We buy equipment by open tender for a national railway's wagon and track workshops.
We need six-axis arc-welding robot arms, each with a torch and a 3D scanner, because repaired frames vary too much for fixed programs.

1. Deliver 100 arms a year, at no more than 36,000 euros each without scanner, control cabinet and welding source.
2. Carry 8 kg at the tool flange, and reach 2,032 mm from the first axis to the wrist centre.
3. Axis speeds, from base to flange: 210, 210, 265, 430, 450 and 720 degrees a second. Ranges: ±170, -95 to +165, -75 to +200, ±200, ±140 and ±270 degrees.
4. Bring the wire tip back to a seam within ±0.1 mm.
5. Weld at 300 A continuously with 1.2 mm wire and gas, through a 45-degree torch. No cable or hose may hang outside between elbow and tool flange, where it would catch in a frame.
6. Carry our standard scanner: 420 mm long, 1.05 kg, with four M4 threads at 62 × 12 mm in its back.
7. Stand on our existing plates: four M16 anchors on a 290 mm square, with room for a foot 370 mm square.
8. Weigh no more than 205 kg complete, and lift from a single hook.
9. Work in grinding dust and spatter, and hold its pose when the power fails.
10. An overrun at 20 degrees a second during set-up must not damage the three main axes.
11. Bearings, shaft seals and torch wear parts must be catalogue items, so that we can tender for spares. The torch must come off with hand tools.
12. The maker is a machine works with a partner foundry. Tooling for any one piece may cost 25,000 euros at most, and two fitters with one hoist assemble the arm.

The designer's answer:

**What a stretched arm asks of each joint**

I start with the reach. A shoulder 75 mm ahead of the first axis, an upper arm of 840, and a forearm 1,100 long that lies 195 above the elbow give 75 + 840 + √(1,100² + 195²) = 2,032 mm.

For the loads I estimate the masses: 30 kg of upper arm, 29 of elbow with wire feeder, 14 of forearm and wrist, 2 of head, and the 8 kg payload. Stretched level, their centres lie 0.42, 0.92, 1.59, 1.96 and 2.1 m from J2. That makes 82 kg m, or about 810 N m. About J3 the same sum gives some 250 N m. About J1 the inertia is near 124 kg m².

The motors follow from torque × ratio × efficiency:

- J1: 6.4 N m × 135 × 0.74 = 640 N m, with a peak of 1,900. The peak brings the stretched arm to 210°/s in 3.67 × 124 / 1,900 = 0.24 s.
- J2: 7 N m × 141 × 0.85 = 839 N m, but the reducer is rated at 784, with a peak of 1,960.
- J3: 3.2 N m × 119 × 0.85 = 324 N m, of which I count 317.
- J4, J5 and J6: 55, 20 and 13 N m.

J2 is the tight one. Its motor can hold the stretched arm, but the reducer then bears 3 % more than its rating, which shortens its life if the arm works there all day. A larger reducer would cure that, and would add mass and cost at the shoulder. So it must go in, rated for 900 N m or more, since the masses are estimates; its ratio and its seats in turret and arm have to be worked out.

**Keeping the middle of the axes free**

No cable may hang outside ahead of the elbow, so the torch cable must run down the middle of the forearm and out through the flange. It is 16 mm thick, and the scanner's lead is 5 mm. I give them a 50 mm passage, so that they can shift as the wrist bends.

That settles the wrist. Motors at the elbow with nested shafts through the forearm would fill the passage. Instead two 150 W motors lie one above the other beside a 54 mm guide pipe. Each drives a 1:1 spur pair and a long hypoid pinion. The ring gears lie one inside the other on the J5 axis: 60:1 swings the head, and 40:1 turns the flange through a mitre pair. The wrist has one prong, not a fork, which leaves the cable's way open on the other side. Both motors are the same, and so are all four spur gears, which keeps the spares list short.

J4 needs the same free middle. A hollow precision reducer would do it, but I expect the price aim to rule it out. A 400 W motor square to the forearm drives a 34:68 spur pair and a 30:1 hypoid set, whose ring gear turns on one crossed roller bearing of 80 mm bore. The wrist motors' leads lie in a slack spiral behind it.

J1 is solved in the same way, for the same reason. Its motor lies across the base, where its leads never flex, and drives 25:75 teeth over an idler and a 45:1 hypoid set. A pipe of 58 mm bore carries all cables up the axis. The hypoid pushes hard: 12.3 kN along the pinion at rated torque. The pinion therefore runs in two tapered roller bearings, back to back.

J2 and J3 need no free middle. There I buy cycloidal reducers whose own bearings carry the next link, so the upper arm can stand on one side only. That saves a second bearing and its bracket at each joint, and keeps the forearm on the robot's mid-plane. The price is twist in the arm, which a closed box section bears well: even J1's whole peak gives only 1,900 N m / (2 × 6,000 mm² × 7 mm) = 23 MPa where it is slimmest.

The wire feeder sits on a shelf over the elbow, behind the forearm's root and in line with the passage, so the wire runs straight to the wrist. The power leads, data and welding supply follow the upper arm outside, on two stand-offs.

**Iron below, aluminium above**

At 100 a year and 25,000 euros a tool, pressure dies are out for the large housings. Plate weldments would need more fitting and stress relief. So the links are sand castings, milled where they mate. Base and upper arm are cast iron, and the turret is ductile iron, because J1's torque bends its overhung cheek back and forth. From the elbow outwards every kilogram loads J2, so elbow, forearm, wrist case and head are A356.

The forearm is a 110 mm tube with 6 mm walls. The payload at 3 g gives 240 N × 0.96 m = 230 N m where the plain tube begins, or about 5 MPa. The forearm's own mass doubles that, against some 50 MPa for A356 in fatigue, so stiffness and casting set the wall there, not strength. Further out the casting is open on one side for the wrist motors; its stress and twist under J4's peak of 165 N m have to be worked out.

Three motor covers are moulded in ABS V0, with draft and with flutes over their screws. The forearm's side cover is only some 32 mm deep, so I have it sintered from PA12 and save a fourth mould. The hood over the cables behind the forearm is sintered too. Sheet boxes, the base's lids and the flat retaining rings are cut by laser.

The bolted joints carry torque by friction. At J2, ten M10 × 40 kN × 0.15 × 44 mm = 2,640 N m, over the 1,960 peak. At J1, twelve M8 × 25 kN × 0.15 × 56 mm = 2,520, over 1,900. Dowels in radial slots back them up, while a pilot does the centring; J1's dowels must go for its bearing's sake, which leaves that joint a third in hand on torque alone. Shims set the hypoid meshes, and the pinion bearings are preloaded, since backlash shows directly at the wire tip.

**Stops, dirt and the fitters**

At 25°/s the stretched arm carries ½ × 124 × 0.436² = 12 J about J1. Steel stops in polyurethane sleeves are meant to take that at both ends of J1, J2 and J3, one degree past the range. At 210°/s the energy is 71 times as much, and I do not size them for it. After such a blow, stop, lug and gear must be checked. The controller therefore has safety-rated axis limits that halt the arm short of the stops at full speed and load. They also cut the speed towards each end, since J1 takes at least ½ × 210 × 0.24 = 25° to halt.

Lip seals close the oil rooms at J1, J4, J5 and J6. Foam gaskets close the base.

Two fitters can build this from bench units. J1's ring gear goes on its bearing, and both go into the base. The turret comes down on its pilot and is bolted from below. Then follow the pinion in its sleeve, the idler and the motor. The upper arm is bolted through the J2 reducer from the motor's side before the motor closes the way. Elbow, forearm and finished wrist follow, and torch and scanner come last. The backup cells sit behind the front panel. The torch neck comes off forwards by its union nut.

**Check against the tender**

- Price: not costed. The one-sided arm, the spur and hypoid trains and the sand castings serve it.
- Reach: met, 2,032 mm. Payload: 8 kg can be moved everywhere, but holding it at full stretch takes about 810 N m against 784 rated, so continuous work there is missed. The payload's centre may lie up to 165 mm ahead of the flange before J5 passes its rated torque.
- Speeds: to be tested. The motors must turn at 4,300 to 5,260 rpm, but are rated at 3,000; their makers must confirm the torque up there. J5 and J6 cannot both run at full speed where their turns add up, because J6's pinion also turns with J5.
- Ranges: met for each axis of the bare arm. With the scanner on, J5 is missed, at ±105°. The controller also shortens J2's range over parts of J1's turn, where the arm would meet the base. Can your frames be welded within these limits?
- Repeatability: missed as drawn if a seam is approached from both sides. J1's two spur meshes, with 0.24 mm of play each, alone shift the wrist by 0.48 / 56 / 45 × 2,032 = 0.39 mm, against a band of 0.2. Closer or sprung gears must cut that, and the hypoid's play comes on top; then it is to be tested.
- Welding: met for the torch, rated at 350 A without pause. The cable carries 300 A / 60 mm² = 5 A/mm², and its heating in the closed forearm has to be worked out; the feeder's current rating is to be confirmed. Nothing hangs outside along the forearm. But torch cable and scanner lead cross two gaps, 36 mm behind it and 189 mm beside the wrist's prong, where they could bow out as J5 bends. A fixed hood covers the first above and on both sides. The second is open, so the rule on outside cables is missed there. A flexible gaiter must close it; the gaiter's room as J5 bends has to be worked out. The life of the scanner's lead, which twists with J4 and J6, is to be tested.
- Scanner: met, on its four M4 threads at 62 × 12 mm.
- Plate: met, with a 336 mm foot. Above it, the gear cover overhangs by 54 mm on the right, and the sockets by 25 mm at the back, without their plugs.
- Mass: met, 185 kg, which leaves 20 kg for J2's larger reducer and the gaiter. One M12 eyebolt, good for 340 kg, lifts the arm in a set pose.
- Dust and spatter: to be tested. Plain PA12 has no flame rating, so its pieces are sintered from a flame-retardant grade, V-0 like the moulded covers.
- Power failure: every motor has a spring-applied brake. J2's must hold 810 / 141 = 5.7 N m, to be tested.
- Overrun: meant for 25°/s, but not shown. The 12 J leave out the drive's push and gravity, up to 1,960 + 810 N m at J2; the forces on pins, lugs and gears must be worked out, then tested.
- Catalogue parts: met for torch parts. Of the shaft seals, J4's 150 × 170 × 8 mm is unusually thin for its diameter; its supply is to be confirmed. J6's X-ring has the standard size of 53.64 × 2.62 mm, which suits the 53 mm pipe and its seat; 53 × 2.62 mm would be no standard size. Missed for J1's main bearing, a catalogue size with added dowel holes and threads, and for the main bearings of J2 and J3, which come only with their reducers. J1's is also the weak spot of the base: I estimate a static safety of only 1.1 at peak torque. It must be used as sold, without dowels; how the ring gear hangs until the turret is bolted has to be worked out. Friction alone holds 2,520 N m against 1,900, but the gear can still slip at that peak, since the pinion also pushes it sideways with 12.3 × 1,900 / 640 = 37 kN, against 12 × 25 × 0.15 = 45 kN of friction. So the amplifier must cap J1's torque lower, which also spares the bearing; how low has to be worked out. May the complete reducers of J2 and J3 count as catalogue spares?
- Torch removal: met, by one union nut with a fluted grip.
- Tooling and assembly: moulds not costed; assembly by two fitters to be tested.

The model that follows still shows the arm without J2's larger reducer, J1's main bearing as sold, J1's lower peak torque, J1's closer gears and the gaiter. It can't be released for manufacture until these five are settled, the sums, costs and tests left open above are done, and you have answered my two questions.

design.py (build123d, millimetres) builds the pieces and their assembly, and ends with product, the parts list, where each made piece names the folder of its shop programs. Part 1 of 5:

FILE: design.py
"""Six-axis hollow-wrist arc welding robot, 8 kg at 2,032 mm, with a 45 degree torch and a structured-light scanner."""
import math
from bisect import bisect
from dataclasses import dataclass, replace
from functools import cache
from itertools import accumulate

from build123d import *


ADD, CUT, KEEP = Mode.ADD, Mode.SUBTRACT, Mode.INTERSECT
FLAT, ACROSS, AHEAD = Plane.XY, Plane.YZ, Plane.XZ  # normals: up, to the robot's left, forward


# ---------------------------------------------------------------- features

def polar(r, angle, centre=(0, 0)):
    return centre[0] + r * math.cos(math.radians(angle)), centre[1] + r * math.sin(math.radians(angle))


def heading(start, end):
    return math.degrees(math.atan2(end[1] - start[1], end[0] - start[0]))


def apex(a, ra, b, rb):
    """The spot at these distances from a and from b, left of the line from a to b."""
    base = math.dist(a, b)
    return polar(ra, heading(a, b) + math.degrees(math.acos((base ** 2 + ra ** 2 - rb ** 2) / (2 * base * ra))), a)


def ring_of(circle, count, first=0):
    return [polar(circle / 2, first + 360 * k / count) for k in range(count)]


def oblong(x0, x1, y0, y1, corner=0):
    return [(x0, y0, corner), (x1, y0, corner), (x1, y1, corner), (x0, y1, corner)]


def square(side, corner=0, centre=(0, 0)):
    return oblong(centre[0] - side / 2, centre[0] + side / 2, centre[1] - side / 2, centre[1] + side / 2, corner)


def teardrop(a, ra, b, rb):
    """The outline that wraps two circles."""
    way = heading(a, b)
    half = math.degrees(math.acos((ra - rb) / math.dist(a, b))) / 2
    near, far = ra / math.sin(math.radians(half)), rb / math.cos(math.radians(half))
    return [(*polar(far, way - half, b), rb), (*polar(far, way + half, b), rb), (*polar(near, way + 90 + half, a), ra), (*polar(near, way - 90 - half, a), ra)]


def on(at, z=0, spot=(0, 0), turn=0, flip=False):
    """The plane z above a spot of another, turned about its normal; flipped, it looks back."""
    return Plane(at.location * Pos(*spot, z) * Rot(0, 0, turn) * Rot(180 * flip, 0, 0))


def corners(points):
    """Start, middle and end of each corner (x, y, size) of an outline: a size over 0 is a radius, one under 0 a chamfer."""
    for k, (x, y, *size) in enumerate(points):
        here, size = Vector(x, y), size[0] if size else 0
        back, ahead = ((Vector(*points[i % len(points)][:2]) - here).normalized() for i in (k - 1, k + 1))
        half = math.radians(back.get_angle(ahead)) / 2
        leg = size / math.tan(half) if size > 0 else -size
        middle = here + (back + ahead).normalized() * (size / math.sin(half) - size) if size > 0 else None
        yield here + back * leg, middle, here + ahead * leg


def outline(at, points):
    turns = list(corners(points))
    with BuildSketch(at) as sketch:
        with BuildLine():
            for (start, middle, end), (onward, _, _) in zip(turns, turns[1:] + turns[:1]):
                if middle is not None:
                    ThreePointArc(start, middle, end)
                elif (end - start).length > 1e-6:
                    Line(start, end)
                if (onward - end).length > 1e-6:
                    Line(end, onward)
        make_face()
    return sketch.sketch


def slab(at, points, z0, z1, mode=ADD, draft=0):
    """Extrudes an outline from z0 to z1."""
    extrude(outline(at.offset(z0), points), abs(z1 - z0), dir=at.z_dir * math.copysign(1, z1 - z0), taper=draft, mode=mode)


def rod(at, d, z0, z1, mode=ADD, spots=((0, 0),)):
    """Extrudes circles from z0 to z1."""
    with BuildSketch(at.offset(min(z0, z1))) as sketch:
        with Locations(*spots):
            Circle(d / 2)
    extrude(sketch.sketch, abs(z1 - z0), dir=at.z_dir, mode=mode)


def spun(at, profile, mode=ADD):
    """Revolves a profile of (radius, z, corner) about a plane's normal."""
    revolve(outline(Plane(at.origin, at.x_dir, -at.y_dir), profile), Axis(at.origin, at.z_dir), mode=mode)


def blend(at, sections, mode=ADD, ruled=True):
    """Lofts through sections of (z, outline)."""
    loft([outline(at.offset(z), points) for z, points in sections], ruled=ruled, mode=mode)


def bore(at, *steps):
    """A stepped bore of (diameter, depth) under a face, with a lead-in."""
    profile, top = [(0, 0), (steps[0][0] / 2 + LEAD_IN, 0)], LEAD_IN
    for d, depth in steps:
        profile, top = profile + [(d / 2, -top), (d / 2, -depth)], depth
    spun(at, profile + [(0, -top)], CUT)


def dowel_slot(at, spots, width):
    """Plane and outline of a slot at the second spot. It points at the dowel or pilot at the first, so that their distance is free."""
    r = width / 2
    return on(at, 0, spots[1], heading(*spots)), oblong(-r - DOWEL_FLOAT, r + DOWEL_FLOAT, -r, r, r)


def tap_drill(d):
    return round(d - PITCH[d] + 0.01, 1)


def thread(at, d, z0, z1, male=False, pitch=None):
    return {"male": male, "d": d, "pitch": pitch or PITCH[d], "from": on(at, z0).origin, "to": on(at, z1).origin}


@dataclass(frozen=True)
class Bolts:
    """Screws through a joint face, with their heads a grip above it."""
    at: Plane
    spots: list
    d: float
    length: float
    grip: float
    kind: str = "ISO4762"
    through: float = 0  # the wall, if the thread runs right through it
    passage: float = 0  # the length of the oil way that a plug closes

    @property
    def depth(self):
        return self.through or math.ceil(self.length - self.grip + 2 * PITCH[self.d])

    def seen_from(self, frame):
        return replace(self, at=Plane(frame.location.inverse() * self.at.location))

    def under_seals(self):
        """The same, with the grip up to the seat of a seal washer."""
        return replace(self, grip=self.grip - SEAL_WASHERS[self.d][1])

    def tapped(self):
        rod(self.at, self.d, -self.depth, 0, CUT, self.spots)
        if self.passage:
            rod(self.at, tap_drill(self.d), -self.passage, 0, CUT, self.spots)

    def cleared(self, well=0):
        """Clearance holes, countersunk or with a well for the head."""
        rod(self.at, CLEAR[self.d], 0, self.grip, CUT, self.spots)
        if well:
            rod(self.at, WELL[self.d], self.grip, self.grip + well, CUT, self.spots)
        if self.kind == "ISO10642":
            for spot in self.spots:
                spun(on(self.at, self.grip, spot), [(0, 0), (SUNK * self.d / 2, 0), (0, -SUNK * self.d / 2)], CUT)

    def threads(self):
        return [thread(on(self.at, 0, spot), self.d, 0, -self.depth) for spot in self.spots]

    def fitted(self, link=Pos()):
        return [link * on(self.at, self.grip, spot).location * make_screw(self.kind, self.d, self.length) for spot in self.spots]


def ports(at, d, passage, spots=((0, 0),)):
    """Flush plugs, set with sealant."""
    return Bolts(at, spots, d, d, 0, "ISO4026", passage=passage)


@dataclass(frozen=True)
class Fold:
    """A flange of a sheet piece. It lies left of the edge from start to end; its outline counts along that edge and out from the bend."""
    start: tuple
    end: tuple
    angle: float
    shape: list
    folds: tuple = ()

    def planes(self, at, t):
        """The edge's plane, the bend's axis and the flange's plane, for an inside radius of one thickness."""
        edge = on(at, 0, self.start, math.degrees(math.atan2(self.end[1] - self.start[1], self.end[0] - self.start[0])))
        pivot = 2 * t if self.angle > 0 else -t
        return edge, Axis(on(edge, pivot).origin, edge.x_dir * self.angle), Plane(edge.location * Pos(0, 0, pivot) * Rot(self.angle, 0, 0) * Pos(0, 0, -pivot))


def folded(at, shape, folds, t):
    slab(at, shape, 0, t)
    for fold in folds:
        edge, axis, flange = fold.planes(at, t)
        revolve(outline(Plane(edge.origin, edge.x_dir, -edge.y_dir), oblong(0, math.dist(fold.start, fold.end), 0, t)), axis, abs(fold.angle))
        folded(flange, fold.shape, fold.folds, t)


def section(x, y0, y1, inner, outer):
    """The upper arm's outline: two half superellipses that lean in from the parting by the draft."""
    y, half, edges = (y0 + y1) / 2, (y1 - y0) / 2, []
    for high, power in zip((outer, inner), ARM_FULLNESS):
        lean = math.tan(math.radians(ARM_DRAFT)) * abs(high)
        turns = [k * math.pi / 400 for k in range(401)]
        rise = [abs(math.sin(t)) ** (2 / power) if 0 < k < 400 else 0 for k, t in enumerate(turns)]
        fine = [Vector(x, y + (half - lean * r) * math.copysign(abs(math.cos(t)) ** (2 / power), math.cos(t)), high * r) for t, r in zip(turns, rise)]
        run = [0, *accumulate((b - a).length for a, b in zip(fine, fine[1:]))]
        spots = [(bisect(run, s := run[-1] * k / 12) - 1, s) for k in range(1, 12)]
        points = [fine[0], *(fine[i] + (fine[i + 1] - fine[i]) * ((s - run[i]) / (run[i + 1] - run[i])) for i, s in spots), fine[-1]]
        ways = [Vector(0, -lean, way * high).normalized() * (run[-1] / 12) for way in (1, -1)]
        edges.append(Edge.make_spline(points, ways, parameters=list(range(13)), scale=False))
    return Wire(edges)


def domed(row, depth):
    """Rows that close an end over depth."""
    x, y0, y1, inner, outer = row
    y, half = (y0 + y1) / 2, (y1 - y0) / 2
    return [(x + depth * math.sqrt(1 - f * f), y - half * f, y + half * f, inner * f, outer * f) for f in (0.12, 0.2, 0.3, 0.4, 0.5, 0.6, 0.7, 0.8, 0.87, 0.93, 0.97, 0.99)]


def even(rows, count=48):
    """Rows at even steps, on curves that pass through the given ones and never overshoot them."""
    steps = [math.hypot(b[0] - a[0], max(abs(v - u) for u, v in zip(a[1:], b[1:]))) for a, b in zip(rows, rows[1:])]
    rates = [[(v - u) / h for u, v in zip(a, b)] for a, b, h in zip(rows, rows[1:], steps)]
    slopes = [rates[0], *([2 * p * q / (p + q) if p * q > 0 else 0 for p, q in zip(a, b)] for a, b in zip(rates, rates[1:])), rates[-1]]
    for i in range(count):
        s, k = i * sum(steps) / (count - 1), 0
        while k < len(steps) - 1 and s > steps[k]:
            s, k = s - steps[k], k + 1
        t, h = s / steps[k], steps[k]
        yield [(1 + 2 * t) * (1 - t) ** 2 * a + t * (1 - t) ** 2 * h * p + t * t * (3 - 2 * t) * b + t * t * (t - 1) * h * q for a, b, p, q in zip(rows[k], rows[k + 1], slopes[k], slopes[k + 1])]


def sculpted(at, rows):
    """A smooth solid through rows, with a round end at the first and the last."""
    first, last = rows[0], rows[-1]
    rows = domed(first, (first[1] - first[2]) / 2) + rows + domed(last, (last[2] - last[1]) / 2)[::-1]
    return Solid.make_loft([at * section(*row) for row in even(rows)])


# ---------------------------------------------------------------- standard parts and units

PITCH = {3: 0.5, 4: 0.7, 5: 0.8, 6: 1, 8: 1.25, 10: 1.5, 12: 1.75}  # ISO 261
CLEAR = {3: 3.4, 4: 4.5, 5: 5.5, 6: 6.6, 8: 9, 10: 11, 12: 13.5}  # ISO 273
HEAD = {3: (5.5, 2.5), 4: (7, 3), 5: (8.5, 4), 6: (10, 5), 8: (13, 6), 10: (16, 8), 12: (18, 10)}  # ISO 4762: head, socket
WELL = {3: 6.5, 4: 8, 5: 10, 6: 11, 8: 14, 10: 17}
SUNK = 2.24  # ISO 10642: head over thread
KEYS = {8: (3, 3, 1.8), 14: (5, 5, 3), 19: (6, 6, 3.5), 24: (8, 7, 4), 30: (8, 7, 4)}  # DIN 6885 by shaft: width, height, depth; 40 mm servos have 3 x 3
# Angled round plugs: thread, nut, thread length, height, barrel, rating. No power plug fits an encoder's socket.
PLUGS = {"Plug M23": (23, 27, 8, 21, 32, "power, 5 + PE, 630 V 30 A, 60 A for 3 s"), "Plug M17": (17, 21, 7, 17, 26, "power, 5 + PE, 630 V 20 A"),
         "Wrist power plug": (12, 15, 6, 12, 20, "power, M-coded to IEC 61076-2-111, 5 + PE, 630 V 8 A"),
         "Plug M12": (12, 15, 6, 13, 20, "signal, A-coded, 8 poles"), "Plug M8": (8, 10, 4, 9, 14, "signal, 6 poles")}
LEAD_IN, DRAFT = 0.5, 1
EASY, PLAY, SNUG, TIGHT = 0.16, 0.04, 0.01, 0.02  # on the diameter: two clearances, two interferences
DOWEL_FLOAT = 0.5  # of a dowel along its slot, each way
SLOPE = math.tan(math.radians(DRAFT))
COVER_WALL, SHEET, CORD, GASKET = 3, 1.5, 2, 0.5
SHIM = 0.5  # chosen at assembly from 0.3 to 0.7, in steps of 0.02, for tooth contact and backlash
NIP = 0.2  # a seat is so much shallower for each ring in it, so that the retainer clamps rings that are 0.12 under size
TIP_CLEARANCE = 0.2  # between a hypoid pinion's tips and its ring gear's roots
BOX_FOAM, PLATE_FOAM = (5, 3.5), (3, 2)  # self-adhesive gaskets of closed-cell EPDM: free, squeezed
SEAL_WASHERS = {4: (7, 1), 8: (13, 1), 10: (16, 1.5)}  # bonded seals by thread: outside, thickness
GROOVE = (2.7, 1.6)  # ISO 3601 for a 2 mm cord: width, depth
FACE_GROOVES = {1: (1.5, 0.75), 1.5: (2, 1.1), 2: (2.7, 1.5)}  # in a flat joint, by cord: width, depth


@dataclass(frozen=True)
class Seat:
    """A keyed shaft end, with the washer and screw that hold a gear on it."""
    d: float
    length: float
    key: float
    screw: tuple = ()  # thread, length
    washer: tuple = ()  # diameter, thickness
    kind: str = "ISO4762"

    @property
    def bolt(self):
        return Bolts(FLAT, [(0, 0)], *self.screw, self.washer[1], self.kind)

    @property
    def keyway(self):
        """Width of the hub's keyway, and its reach from the axis."""
        width, height, depth = KEYS[self.d]
        return width, self.d / 2 - depth + height + 0.2


@dataclass(frozen=True)
class Servo:
    """An AC servo with brake and absolute encoder; its flange lies at z = 0 and its shaft points up."""
    frame: float
    pilot: float
    circle: float
    screw: float
    flange: float
    lengths: tuple  # stator, brake, encoder
    reach: float
    seat: Seat
    plugs: tuple  # power and brake, encoder
    aside: float = 0  # of the power socket, from the middle of its face

    @property
    def holes(self):
        return ring_of(self.circle, 4, 45)

    def socket(self, k):
        """The power socket (0) or the encoder's (1)."""
        z = sum(self.lengths[:k + 1]) + self.lengths[k + 1] / 2
        return Plane((self.frame * (0.5, 0.42)[k], (self.aside, -0.1 * self.frame)[k], -z), (0, 0, 1), (1, 0, 0))


@dataclass(frozen=True)
class Reducer:
    """A cycloidal reducer; the face that bears on the housing lies at z = 0 and its output points up."""
    flange: tuple  # diameter, thickness
    body: float
    pilot: tuple  # diameter, length
    output: tuple  # diameter, height
    back: float
    ratio: int


@dataclass(frozen=True)
class Gear:
    """A spur gear; its outer face lies at z = 0 and its hub points down."""
    module: float
    teeth: int
    width: float
    hub: tuple = ()  # diameter, and that of the nose which bears on a shoulder or ring
    seat: Seat = None

    @property
    def radius(self):
        return self.module * self.teeth / 2

    @property
    def backlash(self):
        return 0.08 * self.module

    @property
    def blank(self):
        tip, r, length = self.module * (self.teeth + 2) / 2, self.seat.d / 2, self.seat.length
        return [(r, 0, -0.3), (tip, 0, -0.3), (tip, -self.width, -0.3), (self.hub[0] / 2, -self.width), (self.hub[0] / 2, 1.5 - length), (self.hub[1] / 2, -length), (r, -length, -0.3)]


@dataclass(frozen=True)
class Idler(Gear):
    """A spur gear without a hub, on two ball bearings that lie against a rib in its bore."""
    bearing: tuple = ()  # bore, outside, width
    rib: float = 0  # its bore

    @property
    def blank(self):
        tip, r, deep = self.radius + self.module, (self.bearing[1] - TIGHT) / 2, self.bearing[2]
        return [(r, 0, -0.3), (tip, 0, -0.3), (tip, -self.width, -0.3), (r, -self.width, -0.3), (r, deep - self.width), (self.rib / 2, deep - self.width), (self.rib / 2, -deep), (r, -deep)]


@dataclass(frozen=True)
class Pinion:
    """A hypoid pinion, measured from the foot of the ring gear's axis. A shim behind its collar sets its mounting distance.
    It is drawn over its tips, and its ring gear down to its roots: the ring's teeth stand on that face.
    Its bearings are a matched pair, back to back: the end screw draws the inner rings together to their preload, and a retainer holds the outer ones."""
    offset: float  # from the ring gear's axis
    head: tuple  # from, to, diameter at the heel
    band: tuple  # the ring gear's teeth: inner radius, outer radius, height
    collar: float
    bearing: tuple  # bore, outside, width
    face: float  # where the bearings end
    relief: float  # the bore of shoulder and retainer
    seat: Seat
    needle: tuple = ()  # a needle bearing behind the head: its place, bore, outside, width
    neck: float = 0  # between head and needle bearing
    rib: float = 0  # between the outer rings

    @property
    def tip(self):
        return self.face + self.seat.length

    @property
    def rows(self):
        return self.face - 2 * self.bearing[2] - self.rib, self.face - self.bearing[2]

    @property
    def shim(self):
        return self.bearing[0], self.collar, SHIM

    def radius(self, along):
        """Of the head, which tapers by a tenth."""
        start, end, d = self.head
        return d / 2 * (1 - 0.1 * (end - along) / (end - start))

    def roots(self, height, side):
        """(radius, z) at both edges of the ring gear's root cone, which lies above (1) or under (-1) a pinion at this height."""
        return [(r, height + side * (self.radius(math.sqrt(r ** 2 - self.offset ** 2)) + TIP_CLEARANCE)) for r in self.band[:2]]

    def housing(self, fit=0, nip=0):
        """The steps of its bore."""
        return (self.bearing[1] - fit, 2 * self.bearing[2] - nip), (self.relief, 2 * self.bearing[2] - nip + 1.5)


# ---------------------------------------------------------------- axes

SHOULDER_HEIGHT, SHOULDER_OFFSET, UPPER_ARM, ELBOW_RISE, FOREARM, HAND = 450, 75, 840, 195, 1100, 75
J1_RANGE, J2_RANGE, J3_RANGE = (-170, 170), (-95, 165), (-75, 200)
OVERRUN, STOP_BUFFER = 1, (20, 28, 22)  # degrees from each end of J2 and J3 to its stop; the buffer's bore, outside and length
J2_STOP, J3_STOP = (121, 60), (94, 270)  # on the upper arm: radius, angle


def lug_angles(stop, span, size):
    """Where the two lugs stand that a stop meets past the ends of a range."""
    gap = OVERRUN + math.degrees(math.asin((STOP_BUFFER[1] + size) / 2 / stop[0]))
    return stop[1] + span[0] - gap, stop[1] + span[1] + gap


# ---------------------------------------------------------------- base and J1

FOOT, FOOT_THICK, FOOT_CORNER, FOOT_RELIEF = 336, 22, 14, (160, 4)  # the sole is relieved between four corner pads
ANCHORS, ANCHOR_HOLE, ANCHOR_SPOT = [spot[:2] for spot in square(290)], 18, (32, 2)  # for M16 anchors
TOOLING_HOLES, TOOLING_HOLE = [spot[:2] for spot in oblong(-90, 90, -140, 140)], 8  # under the panels
PIN_HOLES, PIN_HOLE, FOOT_NOTCH = [(-152, 95), (-152, 0), (122, -152)], 10, (-35, 20, 4)  # they locate the foot on its plate; the notch: place, cutter, depth
NOTCH_SPOT = (FOOT_NOTCH[2] - (FOOT + FOOT_NOTCH[1]) / 2, FOOT_NOTCH[0])
FLOOR, FLOOR_REBATE = oblong(-117, 137, -125, 125, 9), (oblong(-118, 138, -126, 126, 10), 7)  # the plate that closes the base from below
BASE_RIGHT, BASE_LEFT, BASE_HALF, BASE_WALL, BASE_DECK = -115, 135, 123, 10, 200
NECK, NECK_FOOT, NECK_TOP, SKIRT = 224, 258, 282, 336
BASE_PROFILE = [(0, 0), (SKIRT, 0), (SKIRT, BASE_DECK), (SKIRT / 2, BASE_DECK), (NECK / 2 + 0.5, NECK_FOOT, 10), (NECK / 2, NECK_TOP), (0, NECK_TOP)]
BROW, LINTEL = (114, 249), (230, 210)  # width, height; the lintel carries the front wall up behind the panel's gasket
J1_RING, J1_SEAT = (90, 210, 25), 274  # crossed roller ring CRBFV 9025 A, C0 108 kN, as it also bears the hypoid's thrust; ordered with dowel holes and two threads in its inner ring
J1_RING_SEAT = (J1_RING[1] + 2 * PLAY, NECK_TOP - J1_SEAT)  # the pinion is shimmed once the ring is bolted down
J1_ROOM, J1_MOUTH, J1_FLOOR, PAN_BORE = 190, 170, (170, 182), 130
CASE_CENTRE, CASE_LEAN, LOBE = (-20, 202), 20, (112, 0)  # the gear case: its dome, and the lean and length of the line down to the motor
J1_SERVO = Servo(100, 95, 115, 6, 10, (130, 38, 28), 59, Seat(19, 30, 22, (6, 20), (28, 3)), ("Plug M23", "Plug M12"))
# Thrust: 12.3 kN at rated torque, C 72 kN, 7,000 h at 15 rpm of the axis; 36 kN at the peak, against 55 kN of preload in the end screw
J1_PINION = Pinion(48, (38, 74, 36), (64, 82, 5), 45, (35, 80, 22.75), 140, 66, Seat(30, 22, 18, (12, 30), (42, 8)), rib=8.5)
TAPER = (21, 15, 59, 29)  # ISO 355, 31307: width of the cone, width and least bore of the cup, contact angle
J1_AXIS, J1_MOTOR_AXIS = (-J1_PINION.offset, 204), polar(LOBE[0], -90 - CASE_LEAN, CASE_CENTRE)
J1_SMALL, J1_LARGE, J1_HYPOID = Gear(1.5, 25, 16, (32, 29), J1_SERVO.seat), Gear(1.5, 75, 16, (52, 48), J1_PINION.seat), 45
J1_IDLER = Idler(1.5, 37, 16, bearing=(15, 28, 7), rib=25)
IDLER_AXIS = apex(J1_AXIS, J1_LARGE.radius + J1_IDLER.radius, J1_MOTOR_AXIS, J1_SMALL.radius + J1_IDLER.radius)
CASE_FACE, CASE_RIM, CASE_ROOM, MOTOR_PAD = -135, (102, 64), (89, 49), (square(106, 29), -103)
MOTOR_LEAD_IN = (2, 14)  # for the J1 motor's O-ring: length, and the angle of the dovetail cutter that reaches behind the wall; edges blended
MOTOR_MOUTH = J1_SERVO.pilot + 2 * MOTOR_LEAD_IN[0] * math.tan(math.radians(MOTOR_LEAD_IN[1]))
MOTOR_BORE = [(0, 0), (MOTOR_MOUTH / 2, 0), (J1_SERVO.pilot / 2, MOTOR_LEAD_IN[0]), (J1_SERVO.pilot / 2, MOTOR_PAD[1] - CASE_FACE), (0, MOTOR_PAD[1] - CASE_FACE)]
CASE_POCKET = (68, 36, 170, 125, 14)  # it lightens the gear case: radius, width, from, sweep, depth
J1_BOSS, J1_GEAR_HUB = (102, -85, -80), 142  # the boss: diameter, its end in the oil room, and that under the floor
J1_BORE = (90, 47), (64, 52), (48, 77)  # for the retainer, the front cone and the pinion's head
J1_RETAINER, J1_CUP = (116, 6, 43), (J1_PINION.bearing[1] - TIGHT) / 2  # a flanged sleeve: diameter and thickness of its flange, length of its spigot
J1_RIB = [J1_PINION.rows[1] + CASE_FACE - by for by in (J1_PINION.rib, 0)]  # each cup is pressed in against it
J1_SLEEVE = [(J1_CUP, -J1_RETAINER[2], -LEAD_IN), ((J1_BORE[0][0] - PLAY) / 2, -J1_RETAINER[2], -1), ((J1_BORE[0][0] - PLAY) / 2, 0), (J1_RETAINER[0] / 2, 0), (J1_RETAINER[0] / 2, J1_RETAINER[1], -0.5),
             (J1_CUP, J1_RETAINER[1], -LEAD_IN), (J1_CUP, J1_RIB[1]), (J1_PINION.relief / 2, J1_RIB[1]), (J1_PINION.relief / 2, J1_RIB[0]), (J1_CUP, J1_RIB[0])]
J1_SPACER = (*J1_PINION.shim[:2], J1_PINION.face - J1_PINION.rows[0] - 2 * TAPER[0])  # between the cones, chosen for the preload
IDLER_TOP, IDLER_FLANGE, IDLER_CIRCLE = J1_PINION.tip + CASE_FACE, (50, 9.5), 37
IDLER_SEAT, IDLER_ROWS = Seat(J1_IDLER.bearing[0], J1_IDLER.width, 0, (6, 12), (19, 2)), (IDLER_TOP - J1_IDLER.width, IDLER_TOP - J1_IDLER.bearing[2])
IDLER_SPACER = (IDLER_SEAT.d, IDLER_SEAT.washer[0], J1_IDLER.width - 2 * J1_IDLER.bearing[2])
IDLER_POST = [(0, 0), (IDLER_FLANGE[0] / 2, 0, -0.3), (IDLER_FLANGE[0] / 2, IDLER_FLANGE[1], -0.3), (IDLER_SPACER[1] / 2, IDLER_FLANGE[1]), (IDLER_SPACER[1] / 2, IDLER_ROWS[0]),
              (IDLER_SEAT.d / 2, IDLER_ROWS[0]), (IDLER_SEAT.d / 2, IDLER_TOP - 0.5, -LEAD_IN), (0, IDLER_TOP - 0.5)]
IDLER_DOWELS, IDLER_DOWEL = [polar(IDLER_CIRCLE / 2, a) for a in (-37.5, 37.5)], (5, 16)  # they fix the idler's centre
J1_DOWELS, J1_DOWEL = ring_of(112, 4), (10, 45)  # through gear and bearing, into slots in the turret; they back up the friction of its bolts
J1_DOWEL_REACH = (J1_DOWEL[1] - J1_RING[2]) / 2
J1_STOP_HEIGHT, J1_STOP_PAD, J1_BUFFER = 252, (68, 280), (22, 32, 24)  # the stop rocks on its collar in a buffer of this bore, outside and length
J1_STOP_COLLAR, J1_STOP_LIP, J1_STOP_BLADE = 4, 28, (13, 12, 4)  # the lip catches it after 3 mm; thickness, length of the blade, and of the tang that keeps it upright
J1_STOP_CAP, J1_STOP_SLOT, J1_STOP_O_RING = (62, 44, 8), (J1_STOP_BLADE[0] + 1, 24, 4.5), (35, 1.5)
J1_LUG = (-42, -8)  # under the bearing: the ring gear's lug meets the blade face to face
J1_STOP_TIP = J1_GEAR_HUB / 2 + 1 - BASE_HALF
J1_STOP_BORE = (J1_BUFFER[1], J1_STOP_COLLAR + J1_BUFFER[2]), (J1_STOP_LIP, BASE_HALF - J1_MOUTH / 2 + 3)
J1_STOP = [(0, J1_STOP_TIP), (J1_BUFFER[0] / 2, J1_STOP_TIP, -1), (J1_BUFFER[0] / 2, -J1_STOP_COLLAR), (J1_BUFFER[1] / 2 - 0.1, -J1_STOP_COLLAR, -0.5), (J1_BUFFER[1] / 2 - 0.1, -1, -0.5),
           (J1_BUFFER[0] / 2, -1), (J1_BUFFER[0] / 2, J1_STOP_BLADE[2], -0.5), (0, J1_STOP_BLADE[2])]
GEAR_COVER_OUTSIDE = [(0, CASE_RIM), (36, (95, 43)), (47, (72, 24))]  # height, radii about the dome's centre and the motor's axis
GEAR_COVER_INSIDE = [(0, (90, 50)), (32, (89, 36)), (41, (68, 20))]
GEAR_COVER_DOME = [(0, 40), (84, 40), (56, 60, 30), (32, 87, 40), (0, 87)]
GEAR_COVER_VAULT = [(0, 35), (80, 35), (52, 55, 30), (29, 81, 34), (0, 81)]
GEAR_COVER_RIB, RIB_DRAFT = 12, 1.5  # under each long bolt
COVER_DRAIN, COVER_PLUGS = (45, 38), [(76, 170, 47), (56, 150, 65), (56, 30, 65)]  # radius, angle, height; the drain lies straight under the motor
COVER_SUMP = (oblong(20, COVER_DRAIN[0] + 7, -7, 7, 6), 23)  # a trough from the cover's inside to the drain
HATCH, HATCH_OPENING, REAR_OPENING = 136, 112, (-85, 95, 40, 160)
PANEL_HALF, PANEL_FOOT, EAR, FOAM_WIDTH = 113, 29, (58, 108, 16), 8  # ear: from, to, width
PANEL, BOX = (27, 158, 7, 22), (40, 166, 0, 0)  # depth at the foot, height, lean, slope of the top

TO_PINION, TO_MOTOR = heading(IDLER_AXIS, J1_AXIS), heading(IDLER_AXIS, J1_MOTOR_AXIS)
J1_SHAFT, J1_RETAINER_AT = on(ACROSS, 0, J1_AXIS, TO_PINION + 180 + 180 / J1_LARGE.teeth, True), on(ACROSS, CASE_FACE, J1_AXIS, 0, True)
IDLER_AT, IDLER_END = on(ACROSS, CASE_FACE, IDLER_AXIS, TO_MOTOR + 180, True), on(ACROSS, CASE_FACE - IDLER_TOP, IDLER_AXIS, TO_PINION, True)
J1_MOTOR = on(ACROSS, MOTOR_PAD[1], J1_MOTOR_AXIS, 0, True)
J1_ROTOR = on(ACROSS, MOTOR_PAD[1], J1_MOTOR_AXIS, TO_MOTOR + 180 + (180 + (TO_MOTOR - TO_PINION) * J1_IDLER.teeth) / J1_SMALL.teeth, True)
GEAR_COVER = on(ACROSS, CASE_FACE, CASE_CENTRE, -90 - CASE_LEAN, True)
GEAR_COVER_AT = on(GEAR_COVER, GASKET)
HATCH_AT = on(ACROSS, BASE_LEFT, (J1_MOTOR_AXIS[0] + 4, J1_MOTOR_AXIS[1]))
FRONT, REAR = on(AHEAD, BASE_HALF), Plane((0, BASE_HALF, 0), (-1, 0, 0), (0, 1, 0))
PANEL_AT, BOX_AT = (Plane(wall.location * Pos(0, PANEL_FOOT, depth) * Rot(lean, 180, 0)) for wall, (depth, _, lean, _) in ((FRONT, PANEL), (REAR, BOX)))
PAN_AT, J1_TOP = on(FLAT, J1_FLOOR[0]), J1_SEAT + J1_RING[2]
J1_SEAL, PIPE_BORE = (65, 80, 8), 58
PAN = [(PIPE_BORE / 2, -6, -1), (78, -6, -0.5), (78, 0), ((PAN_BORE - EASY) / 2, 0), ((PAN_BORE - EASY) / 2, 12, -1), (J1_SEAL[0] / 2, 12, -0.5), (J1_SEAL[0] / 2, -3), (PIPE_BORE / 2, -3)]
PAN_GROOVE = 6
CABLE_PIPE = oblong(PIPE_BORE / 2, (J1_SEAL[0] - PLAY) / 2, 0, 156, -1)

MAIN_SOCKET, WELD_SOCKET, BOARD_SPOT = (-20, 61), (25, 67), (66, 75)  # on the connector box
MAIN_CUTOUT, WELD_CUTOUT, WELD_CONTACT, BOARD, BOARD_LIFT = (35, 82), 29, (21, -24, 8), (46, 90, 1.6), 8
BOARD_AT = on(BOX_AT, SHEET + BOARD_LIFT, BOARD_SPOT)
BOARD_HOLES = [(x, y) for x in (-18, 18) for y in (-40, 40)]
BOARD_PLUGS = [(0, -24), (0, -8), (0, 8), (0, 24), (14, 0)]  # J1, J2, harness, controller, cells
CELL, CELL_PITCH, HOLDER_AT, LEAD_HOLE = (34.2, 61.5), 36, on(FRONT, 0, (0, 150)), ((97, 150), 12)  # IEC R20

J1_RING_BOLTS = Bolts(on(FLAT, J1_SEAT), ring_of(187, 12, 15), 8, 30, 16)
TURRET_BOLTS = Bolts(on(FLAT, J1_TOP, flip=True), ring_of(112, 12, 15), 8, 60, 47)
J1_GEAR_SCREWS = Bolts(on(FLAT, J1_SEAT, flip=True), ring_of(112, 2, 60), 6, 30, TURRET_BOLTS.grip - J1_RING[2])  # they hang the gear on its bearing before the turret comes
J1_STOP_SCREWS = Bolts(on(REAR, 0, (0, J1_STOP_HEIGHT)), ring_of(50, 2), 5, 16, J1_STOP_CAP[2], "ISO7380")
BROW_HOLES, BROW_SPOT = Bolts(on(FLAT, BROW[1], (0, 5 - BASE_HALF)), ring_of(64, 2), 5, 6, 0), 6
LUG_HOLE, LUG_SPOT = Bolts(on(ACROSS, -PANEL_HALF - EAR[2] - 1, (BASE_HALF - 9, 45), flip=True), [(0, 0)], 6, 10, 0), 16  # for a transport bracket
FLOOR_SCREWS = Bolts(on(FLAT, FLOOR_REBATE[1], flip=True), [((BASE_RIGHT + BASE_LEFT) / 2 + 121 * u / 3, 119 * v / 3) for u in (-3, -1, 1, 3) for v in (-3, -1, 1, 3) if 3 in (abs(u), abs(v))], 4, 10, PLATE_FOAM[1] + SHEET, "ISO7380")
PAN_SCREWS = Bolts(on(PAN_AT, flip=True), ring_of(144, 6, 50), 5, 12, 6)
J1_MOTOR_SCREWS = Bolts(on(J1_MOTOR, flip=True), J1_SERVO.holes, 6, 20, J1_SERVO.flange)
J1_RETAINER_SCREWS = Bolts(J1_RETAINER_AT, ring_of(103, 10), 6, 20, J1_RETAINER[1], "ISO7380")
IDLER_SCREWS = Bolts(IDLER_AT, [polar(IDLER_CIRCLE / 2, a) for a in (-75, 0, 75)], 6, 16, 4)
GEAR_COVER_BOLTS = Bolts(GEAR_COVER, [polar(97, a) for a in (-150, -100, -68, 68, 100, 150)], 5, 45, GASKET + 36.5)
GEAR_COVER_SCREWS = Bolts(GEAR_COVER, [polar(57, a, LOBE) for a in (-45, 45)], 5, 16, 8)
J1_PORTS = ports(on(ACROSS, BASE_LEFT), 10, 46, [(0, 189), (0, 218)])  # the hypoid room's drain, and the filler at the oil level
GEAR_COVER_DRAIN = ports(on(GEAR_COVER_AT, COVER_DRAIN[1], polar(COVER_DRAIN[0], -CASE_LEAN, LOBE)), 10, COVER_DRAIN[1] - COVER_SUMP[1])  # at the lowest point of the oil
GEAR_COVER_PORTS = [ports(on(GEAR_COVER_AT, z, polar(r, angle)), 6, 18) for r, angle, z in COVER_PLUGS]  # to vent and to flush the spur case
EARTH_SCREW = Bolts(on(REAR, 0, (20, 178)), [(0, 0)], 6, 12, 1)
HATCH_SCREWS = Bolts(HATCH_AT, ring_of(125, 4), 4, 10, PLATE_FOAM[1] + SHEET, "ISO7380")
EAR_SPOTS = [(side * (PANEL_HALF + 10), z) for side in (-1, 1) for z in (EAR[0] + 10, EAR[1] - 10)]
PANEL_SCREWS, BOX_SCREWS = (Bolts(wall, EAR_SPOTS, 5, 12, SHEET, "ISO7380") for wall in (FRONT, REAR))
HOLDER_SCREWS = Bolts(HOLDER_AT, [(-82, 26), (82, 26)], 4, 8, 2)
MAIN_SOCKET_SCREWS = Bolts(on(BOX_AT, 0, MAIN_SOCKET), [(x, y) for x in (-16, 16) for y in (-51.5, 51.5)], 4, 8, SHEET)  # bulkhead housing, size 16B
WELD_SOCKET_SCREWS = Bolts(on(BOX_AT, 0, WELD_SOCKET), [(0, -20), (0, 20)], 4, 8, SHEET)
PILLAR_SCREWS = Bolts(on(BOX_AT, SHEET, BOARD_SPOT, flip=True), BOARD_HOLES, 3, 5, SHEET, "ISO7380")
BOARD_SCREWS = Bolts(BOARD_AT, BOARD_HOLES, 3, 5, BOARD[2], "ISO7380")

# ---------------------------------------------------------------- turret and J2

TURRET = Pos(0, 0, J1_TOP)
J2_AXIS = (-SHOULDER_OFFSET, SHOULDER_HEIGHT - J1_TOP)
J2 = on(ACROSS, 0, J2_AXIS)
DISC, DISC_TOP, DISC_LAND, DISC_FLAT, SPIGOT, TURRET_BORE = 184, 33, 140, -80, 4, 68
J1_DOWEL_SLOTS, J1_DOWEL_DEPTH = [dowel_slot(on(FLAT, flip=True), ((0, 0), spot), J1_DOWEL[0] + EASY) for spot in J1_DOWELS], J1_DOWEL_REACH + 1  # the spigot alone centres the turret
CHEEK, CHEEK_RADIUS, CHEEK_REAR, CHEEK_FOOT = (-80, -45), 102, 76, 36
CHIN = [(8, -70, -55, 45), (CHEEK_FOOT + 4, CHEEK[0] + 1, -168, 66)]  # height, right, front, back
GUSSET, ROOT_FILLET = [(-55, -152), (-10, -85), (-10, 52), (-55, 52)], CHEEK_FOOT - DISC_TOP  # under the cover they lead J1's torque from the cheek's overhang into the disc
J2_SERVO = Servo(130, 110, 145, 8, 12, (100, 32, 26), 50, Seat(24, 36, 22), ("Plug M23", "Plug M12"))
J2_REDUCER = Reducer((189, 18), 164, (160, 12), (130, 60), 14, 141)  # size 80
J2_FACE, J2_MOTOR_FACE, J2_BOSS, MOTOR_WALL = -62, -28, 195, 18
J2_OUT, J2_MOTOR = on(J2, J2_FACE, flip=True), on(J2, J2_MOTOR_FACE, flip=True)
J2_DOWELS, J2_DOWEL = ring_of(88, 2, 90), (10, 24)  # from the carrier into slots in the arm; they back up the friction of its bolts
J2_CASE_PLUGS = (-66, 46), 18, 34  # on the reducer's case: angles from the front, diameter, height
OUTLET_AT = Plane((0, CHEEK_REAR + 2, 101), (-1, 0, 0), (0, 1, 0))  # both cables leave at the turret's back, clear of the sweep of arm and stop
OUTLET, OUTLET_PAD, OUTLET_SLOT, OUTLET_THICK = oblong(-54, 78, -22, 22, 5), oblong(48, 78, -22, 22, 4), (50, 16), 3
HARNESS_WAY, SUPPLY_WAY, WAY = (0, 0), (-32, 0), 25
J2_LUG = (24, -104)  # size, face
TRAY, TRAY_LEG, TRAY_THICK, TRAY_AHEAD = (40, 92), 20, 3, 20
TRAY_AT = on(FLAT, 7, (DISC_FLAT - 2 * TRAY_THICK, -TRAY_AHEAD), 90)
TRAY_FACE = Plane((DISC_FLAT, 0, 0), (0, -1, 0), (-1, 0, 0))
SHOULDER_COVER_AT = on(J2, CHEEK[1])
SHOULDER_COVER = [(0, 0, CHEEK_RADIUS, 68), (141, 3, 94, 57), (161, 8, 93, 57), (175, 18, 92, 57), (182, 30, 92, 57)]  # length, inset, top, front radius

J2_CASE_BOLTS = Bolts(on(J2, J2_FACE), ring_of(175, 16, 11.25), 8, 35, 23)
J2_ARM_BOLTS = Bolts(on(J2_OUT, J2_REDUCER.output[1], flip=True), ring_of(88, 10), 10, 80, 64)
J2_MOTOR_SCREWS = Bolts(on(J2, J2_MOTOR_FACE), J2_SERVO.holes, 8, 20, J2_SERVO.flange)
J2_PORTS = ports(J2_MOTOR_SCREWS.at, 8, MOTOR_WALL, [(0, -73), (0, 73)])  # grease inlet and vent
SHOULDER_COVER_SCREWS = Bolts(SHOULDER_COVER_AT, [(-66, -105), (122, -101), (112, 73)], 5, 12, 4)
TRAY_SCREWS = Bolts(TRAY_FACE, [(TRAY_AHEAD + side * 12, 25) for side in (-1, 1)], 5, 12, TRAY_THICK, "ISO7380")
OUTLET_SCREWS = Bolts(OUTLET_AT, [(63, -13), (63, 13)], 5, 12, OUTLET_THICK, "ISO7380")
CLIP_AT, CLIP = on(TRAY_AT, TRAY_THICK, (12, 11)), (12, 1, 16)  # width, band, reach of its foot
CLIP_SCREW = Bolts(CLIP_AT, [(0, CLIP[2])], 4, 5, 2 * CLIP[1], "ISO7380", TRAY_THICK)
J2_PLUG = Bolts(on(FLAT, J2_AXIS[1] + CHEEK_RADIUS - 1, (-66, -62)), [(0, 0)], 5, 6, 0, "ISO7380", 8)
CHIN_HOLES = Bolts(on(J2, CHEEK[0], (0, -104), flip=True), ring_of(30, 2), 5, 8, 0)  # for a further stop

# ---------------------------------------------------------------- upper arm

ARM = Pos(0, -SHOULDER_OFFSET, SHOULDER_HEIGHT)
ARM_SIDE, ARM_LEAN, ARM_DRAFT, ARM_FULLNESS, ARM_WALL = -127, 1.5, 2, (2.2, 3), 7
ARM_PARTING = Plane(Pos(ARM_SIDE, 0, 0) * Rot(0, ARM_LEAN - 90, 0))
ARM_ROWS = [(0, -87, 87, -14, 72), (100, -24, 130, -14, 74), (200, 24, 164, -14, 88), (300, 44, 177, -14, 94), (400, 48, 180, -14, 96),
            (500, 44, 174, -14, 95), (600, 28, 156, -11, 86), (700, -2, 123, -11, 71), (770, -35, 92, -14, 61), (840, -67, 67, -14, 52)]  # height, front, back, inner, outer
ARM_HUBS = [(0, 168, -119, -145), (UPPER_ARM, 129, -91, -116)]  # height, diameter, face, back of the wall
HUB_RECESS, HUB_CORES, TURRET_SWEEP = 3, (56, 38), 200
J2_DOWEL_SLOTS, J2_DOWEL_DEPTH = [dowel_slot(on(ACROSS, ARM_HUBS[0][2] - HUB_RECESS), ((0, 0), spot), J2_DOWEL[0] + EASY) for spot in J2_DOWELS], J2_DOWEL[1] / 2 + 1  # the pilot alone centres the arm
CORE_HOLES, CORE_HOLE, CORE_FACE = [(108, 280), (108, 500)], 40, -98
ARM_NIPPLES = [((0, UPPER_ARM - 6), 56, -161), ((0, -22), 30, -200)]
ARM_PORTS = [Bolts(on(ACROSS, face, spot, flip=True), [(0, 0)], 10, 10, 0, "ISO4026", 16) for spot, _, face in ARM_NIPPLES]
STAND_OFFS = [(-130, 173, 212), (-118, 124, 714)]  # pads on the arm's back
STAND_OFF, STAND_OFF_PAD, STAND_OFF_SEATS = (-75, 11, 24, 36), (22, 40), (-62, -18)  # from, to, depth, height
HARNESS, SUPPLY, STAND_OFF_CAP, SQUEEZE = 19, 16, 3, 0.5
STAND_OFF_AT = [Plane(spot, (1, 0, 0), (0, 1, 0)) for spot in STAND_OFFS]
STAND_OFF_SCREWS = Bolts(FLAT, [(0, -10), (0, 10)], 5, 35, STAND_OFF[2] + STAND_OFF_CAP)
STOP_AT = [on(ACROSS, -108, polar(*J2_STOP)), on(ACROSS, -84, polar(*J3_STOP, (0, UPPER_ARM)))]
STOP_BOSS, STOP_ROOT, STOP_SEAT = 34, 46, (STOP_BUFFER[0], 20)  # the pin in its seat takes shear and bending, 280 MPa at J2's peak torque
STOP = [(4.5, -STOP_SEAT[1]), ((STOP_SEAT[0] - PLAY) / 2, -STOP_SEAT[1], -1), ((STOP_SEAT[0] - PLAY) / 2, STOP_BUFFER[2]), (11.5, STOP_BUFFER[2]), (11.5, 25, -1), (7, 25), (7, 16), (4.5, 16)]
STOP_SCREWS = [Bolts(on(at, -STOP_SEAT[1]), [(0, 0)], 8, 50, STOP_SEAT[1] + STOP[-1][1]) for at in STOP_AT]

# ---------------------------------------------------------------- elbow housing, J3 and J4

ELBOW = ARM * Pos(0, 0, UPPER_ARM)
ELBOW_SIDES, ELBOW_RIB, SHELF, CEILING, DRUM_REAR = (-45, 62), 10, 72, 98, 137
ELBOW_PROFILE = [(70, -70, 69), (70, SHELF, 45), (-DRUM_REAR, SHELF), (-DRUM_REAR, 110), (-258, 110), (-258, 88), (-215, 20, 30), (-130, -50, 40), (-51, -70, 40)]
LEFT_RIB_EDGE = [(-51, -72), (-180, 28), (-176, 88), (-280, 88), (-280, -72)]
CHANNEL = [(-55, -80), (-55, 57, 8), (-DRUM_REAR - 7, 57, 8), (-DRUM_REAR - 7, CEILING), (-225, CEILING), (-232, 88), (-290, 88), (-290, -80)]
J3_SERVO = Servo(90, 80, 100, 6, 10, (102, 32, 26), 40, Seat(19, 30, 22), ("Plug M17", "Plug M12"), 9)
J3_REDUCER = Reducer((133, 8), 112, (112, 11), (92, 49), 13, 119)  # single stage, with the crank in its centre
J3_MOTOR_FACE, J3_POCKET, J3_HUB = -12, (98, 12), 140
J3_OUT, J3_MOTOR = on(ACROSS, ELBOW_SIDES[0], flip=True), on(ACROSS, J3_MOTOR_FACE, turn=180, flip=True)
J3_COVER_AT, J3_COVER_LENGTH = on(ACROSS, ELBOW_SIDES[1]), 92
J3_COVER = [(-52, -55, 8), (54, -55, 24), (54, 68, 24), (-106, 68, 8)]
J3_LEAD_WAY, J3_LUG = ((-67, 10), 22), (22, -72)
LOBE_SLOPE, LOBE_SIZE = 30, (109, -83, 92, 100)  # end, lower side, upper side, depth
DRUM_AT = on(AHEAD, DRUM_REAR, (0, ELBOW_RISE))
J4 = on(DRUM_AT, turn=-LOBE_SLOPE)

DRUM, DRUM_LENGTH, DRUM_NOSE = 190, 138, 154
TOP_PAD, THROAT = (70, 8, 66, 102), (110, 124)  # width, from, to, height; width, depth
J4_RING, J4_SEAT, J4_SHOULDER = (80, 165, 22), 102, 126  # crossed roller ring RU124
J4_FRONT_SEAL, J4_MIDDLE_SEAL, J4_REAR_SEAL = (120, 140, 13), (150, 170, 8), (55, 70, 8)
SEAL_RACE, SHRINK_FIT = (110, J4_FRONT_SEAL[0], 30), 0.08  # a hardened ring, shrunk on the forearm at 140 C
CHAMBER, CHAMBER_BORE = 26, 171.5  # the middle seal passes the lead's hole untouched
J4_SERVO = Servo(60, 50, 70, 5, 7, (58, 24, 18), 30, Seat(14, 17, 12, (5, 12), (20, 3), "ISO7380"), ("Plug M17", "Plug M12"))
# Thrust: 1.3 kN at rated torque, C 11 kN, 20,000 h at 15 rpm of the axis; 4 kN at the peak, C0 5.8 kN
J4_PINION = Pinion(32, (48, 70, 19), (58, 74, 3), 24, (17, 40, 12), 114, 34, replace(J4_SERVO.seat, length=19))
J4_SMALL, J4_LARGE, J4_HYPOID = Gear(1, 34, 10, (26, 23), J4_SERVO.seat), Gear(1, 68, 10, (26, 23), J4_PINION.seat), 30
LOBE_AT = Plane(on(J4, LOBE_SIZE[3] / 2).origin, J4.y_dir, J4.x_dir)
J4_AXIS, J4_FLOOR = (-J4_PINION.offset, 0), J4_PINION.face - 2 * NIP
J4_MOTOR_AXIS = (J4_AXIS[0] + J4_SMALL.radius + J4_LARGE.radius, 0)
J4_BOX, J4_BOX_TOP, J4_PLATE = [(-75, -45, 35), (62, -45, 16), (62, 45, 16), (-75, 45, 35)], 139.5, 14
J4_ROOM, J4_BORE = teardrop(J4_AXIS, 36.5, J4_MOTOR_AXIS, 22), (*J4_PINION.housing(TIGHT, 2 * NIP), (27, 48))
J4_DOWELS, J4_DOWEL = [(25, -38), (25, 38)], (5, 16)  # they fix the spur pair's centres
J4_SHAFT, J4_PLATE_AT, J4_COVER_AT = on(LOBE_AT, 0, J4_AXIS), on(LOBE_AT, J4_BOX_TOP), on(LOBE_AT, LOBE_SIZE[0])
J4_MOTOR = on(J4_PLATE_AT, GASKET + J4_PLATE, J4_MOTOR_AXIS, 0, True)
J4_ROTOR = on(J4_MOTOR, turn=180 / J4_SMALL.teeth)
J4_COVER = [(LOBE_SIZE[1], 0), (LOBE_SIZE[2], 0), (LOBE_SIZE[2] - 2.5, 153, 14), (-4, 153, 14), (-78, 95, 14)]
J4_LEAD_WAY, CHAMBER_WAY, SHELF_WAY = ((-72, -37), 12, 30), ((-8, -DRUM_REAR - 17), 14), ((22, -106), 14)
INLET, INLET_HOLE = (-192, 62), 26
JUNCTION_AT, JUNCTION = on(ACROSS, ELBOW_SIDES[0] + ELBOW_RIB, INLET), (60, 44, 20)
PASSAGE, GUIDE_PIPE = 50, 54
SLEEVE_FACE, PIPE_START = 60, 44
SLEEVE = [(PASSAGE / 2, -12, -0.5), (J4_REAR_SEAL[0] / 2, -12, -1), (J4_REAR_SEAL[0] / 2, CHAMBER), (J4_MIDDLE_SEAL[0] / 2, CHAMBER, -1), (J4_MIDDLE_SEAL[0] / 2, 36, -0.5), (52, 36), (52, SLEEVE_FACE, -0.5),
          (37 - PLAY / 2, SLEEVE_FACE), (37 - PLAY / 2, 64, -0.5), (GUIDE_PIPE / 2 + 0.1, 64, -0.3), (GUIDE_PIPE / 2 + 0.1, PIPE_START), (PASSAGE / 2, PIPE_START)]
SLEEVE_WAY, SLEEVE_WAY_ANGLES, SLEEVE_O_RING = 6, (210, 190, 170, 150), (78, 2)
SLEEVE_WAYS = [polar(32, angle) for angle in SLEEVE_WAY_ANGLES]
REAR_COVER = [(29, 2), (29, -2), (J4_REAR_SEAL[1] / 2, -2), (J4_REAR_SEAL[1] / 2, -10, -0.5), (42, -10), (47, -5), (DRUM / 2, -5, -1), (DRUM / 2, 0), (CHAMBER_BORE / 2 - PLAY, 0), (CHAMBER_BORE / 2 - PLAY, 2, -0.5)]
FEEDER_AT = on(FLAT, SHELF, (0, -45))
# The hood over the cables reaches from the feeder to the turning sleeve, 2 clear of both; its feet: width, thickness, start
HOOD, HOOD_WALL, HOOD_SPAN, HOOD_FOOT = [(-32, 0), (36, 0), (36, 155, 12), (-32, 155, 12)], 3, (38, 78), (12, 4, 52)

J3_CASE_BOLTS = Bolts(J3_OUT, ring_of(123, 14), 5, 18, J3_REDUCER.flange[1])
J3_ARM_BOLTS = Bolts(on(J3_OUT, J3_REDUCER.output[1], flip=True), ring_of(62, 10), 8, 65, 54)
J3_MOTOR_SCREWS = Bolts(on(ACROSS, J3_MOTOR_FACE), J3_SERVO.holes, 6, 20, J3_SERVO.flange)
J3_PORTS = [ports(on(FLAT, z, (-33, 0), flip=z < 0), 6, 17) for z in (SHELF, ELBOW_PROFILE[0][1])]  # grease vent and inlet
J4_PORTS = [ports(on(FLAT, z, (0, -DRUM_REAR - 48), flip=z < ELBOW_RISE), 8, 21) for z in (ELBOW_RISE + TOP_PAD[3], CEILING)]  # oil filler and drain
J3_COVER_SCREWS = Bolts(J3_COVER_AT, [(-70, 60), (14, 60), (0, -57)], 4, 10, 4)
J4_RING_BOLTS = Bolts(on(J4, J4_SEAT, flip=True), ring_of(148, 10), 5, 25, 16)
FOREARM_BOLTS = Bolts(on(DRUM_AT, J4_SEAT, flip=True), ring_of(97, 10), 5, 45, 36)
SLEEVE_SCREWS = Bolts(on(DRUM_AT, SLEEVE_FACE, flip=True), ring_of(92, 5, 18), 4, 35, 28)
REAR_COVER_SCREWS = Bolts(on(DRUM_AT, flip=True), ring_of(180, 8, 22.5), 4, 12, 5, "ISO7380")
J4_RETAINER = (J4_PINION.relief, 66, 5)
J4_RETAINER_SCREWS = Bolts(on(J4_SHAFT, J4_FLOOR), ring_of(51, 4, 45), 5, 16, 2 * NIP + J4_RETAINER[2], "ISO7380")
J4_PLATE_SCREWS = Bolts(J4_PLATE_AT, [(x, side * y) for x, y in ((-62, 30), (-4, 38), (50, 38)) for side in (-1, 1)], 5, 25, GASKET + J4_PLATE)
J4_MOTOR_SCREWS = Bolts(on(J4_MOTOR, flip=True), J4_SERVO.holes, 5, 14, J4_SERVO.flange)
J4_COVER_SCREWS = Bolts(J4_COVER_AT, [(-76, 36), (83, -20), (83, 20)], 4, 12, 4)
JUNCTION_SCREWS = Bolts(on(JUNCTION_AT, flip=True), [(-23, 0), (23, 0)], 4, 16, ELBOW_RIB)
FEEDER_SCREWS = Bolts(FEEDER_AT, [(x, y) for x in (14, 50) for y in (-43, 43)], 5, 12, 4)
HOOD_SCREWS = Bolts(FEEDER_AT, [(-38, -65), (42, -65)], 4, 12, HOOD_FOOT[1], "ISO7380")
PAD_HOLES = Bolts(on(FLAT, ELBOW_RISE + TOP_PAD[3], (0, -DRUM_REAR - 37)), [(x, y) for x in (-27, 27) for y in (-20, 20)], 6, 8, 0)
# For a DIN 580 M12 eyebolt (340 kg), which stands upright over the centre of mass with J2 at 2, J3 at -75 and J5 at 90; it is taken out for work
LIFTING_SLOPE, LIFTING_BOSS = 15, (32, 12)
LIFTING_HOLE = Bolts(Plane((-21, *polar(76, LIFTING_SLOPE)), (1, 0, 0), (0, *polar(1, LIFTING_SLOPE))), [(0, 0)], 12, 20.5, 0)

# ---------------------------------------------------------------- forearm

FOREARM_AT = on(DRUM_AT, J4_SEAT)
WRIST_LENGTH = 183
FOREARM_LENGTH = FOREARM - DRUM_REAR - J4_SEAT - WRIST_LENGTH
TUBE, TUBE_WALL, COLLAR, FOREARM_BORE, FOREARM_ENDS = 110, 6, (136, 37, 47), 74, 20
FOREARM_SPIGOT = [(FOREARM_BORE / 2, -SPIGOT), ((J4_RING[0] - PLAY) / 2, -SPIGOT, -LEAD_IN), ((J4_RING[0] - PLAY) / 2, 0), ((SEAL_RACE[0] + SHRINK_FIT) / 2, 0, -1), ((SEAL_RACE[0] + SHRINK_FIT) / 2, COLLAR[1]), (FOREARM_BORE / 2, COLLAR[1])]
BAY_FACE, BAY_TOP, BAY_SIDE = -62, 56, -93
BAY = [(432, -69), (560, -69), (FOREARM_LENGTH, -58)]  # along the forearm, underside
BAY_ROOM, BAY_MOUTH = (-25.5, 47, 446), 62  # inner side, half height, start
BAY_AT = Plane((BAY_FACE, 0, 0), (0, 0, 1), (-1, 0, 0))
BAY_SCREWS = Bolts(BAY_AT, [(530, 51), (530, -62), (668, 51), (668, -52.5)], 3, 10, 4)

# ---------------------------------------------------------------- wrist, J5 and J6

WRIST = ELBOW * Pos(0, -FOREARM, ELBOW_RISE)
J5 = on(ACROSS, flip=True)
BACK = Plane((0, 0, 0), (1, 0, 0), (0, 1, 0))
PRONG, PRONG_INNER, PRONG_OUTER, WRIST_FLANGE, WEB = 100, 42, 88, 14, (-18, 125)
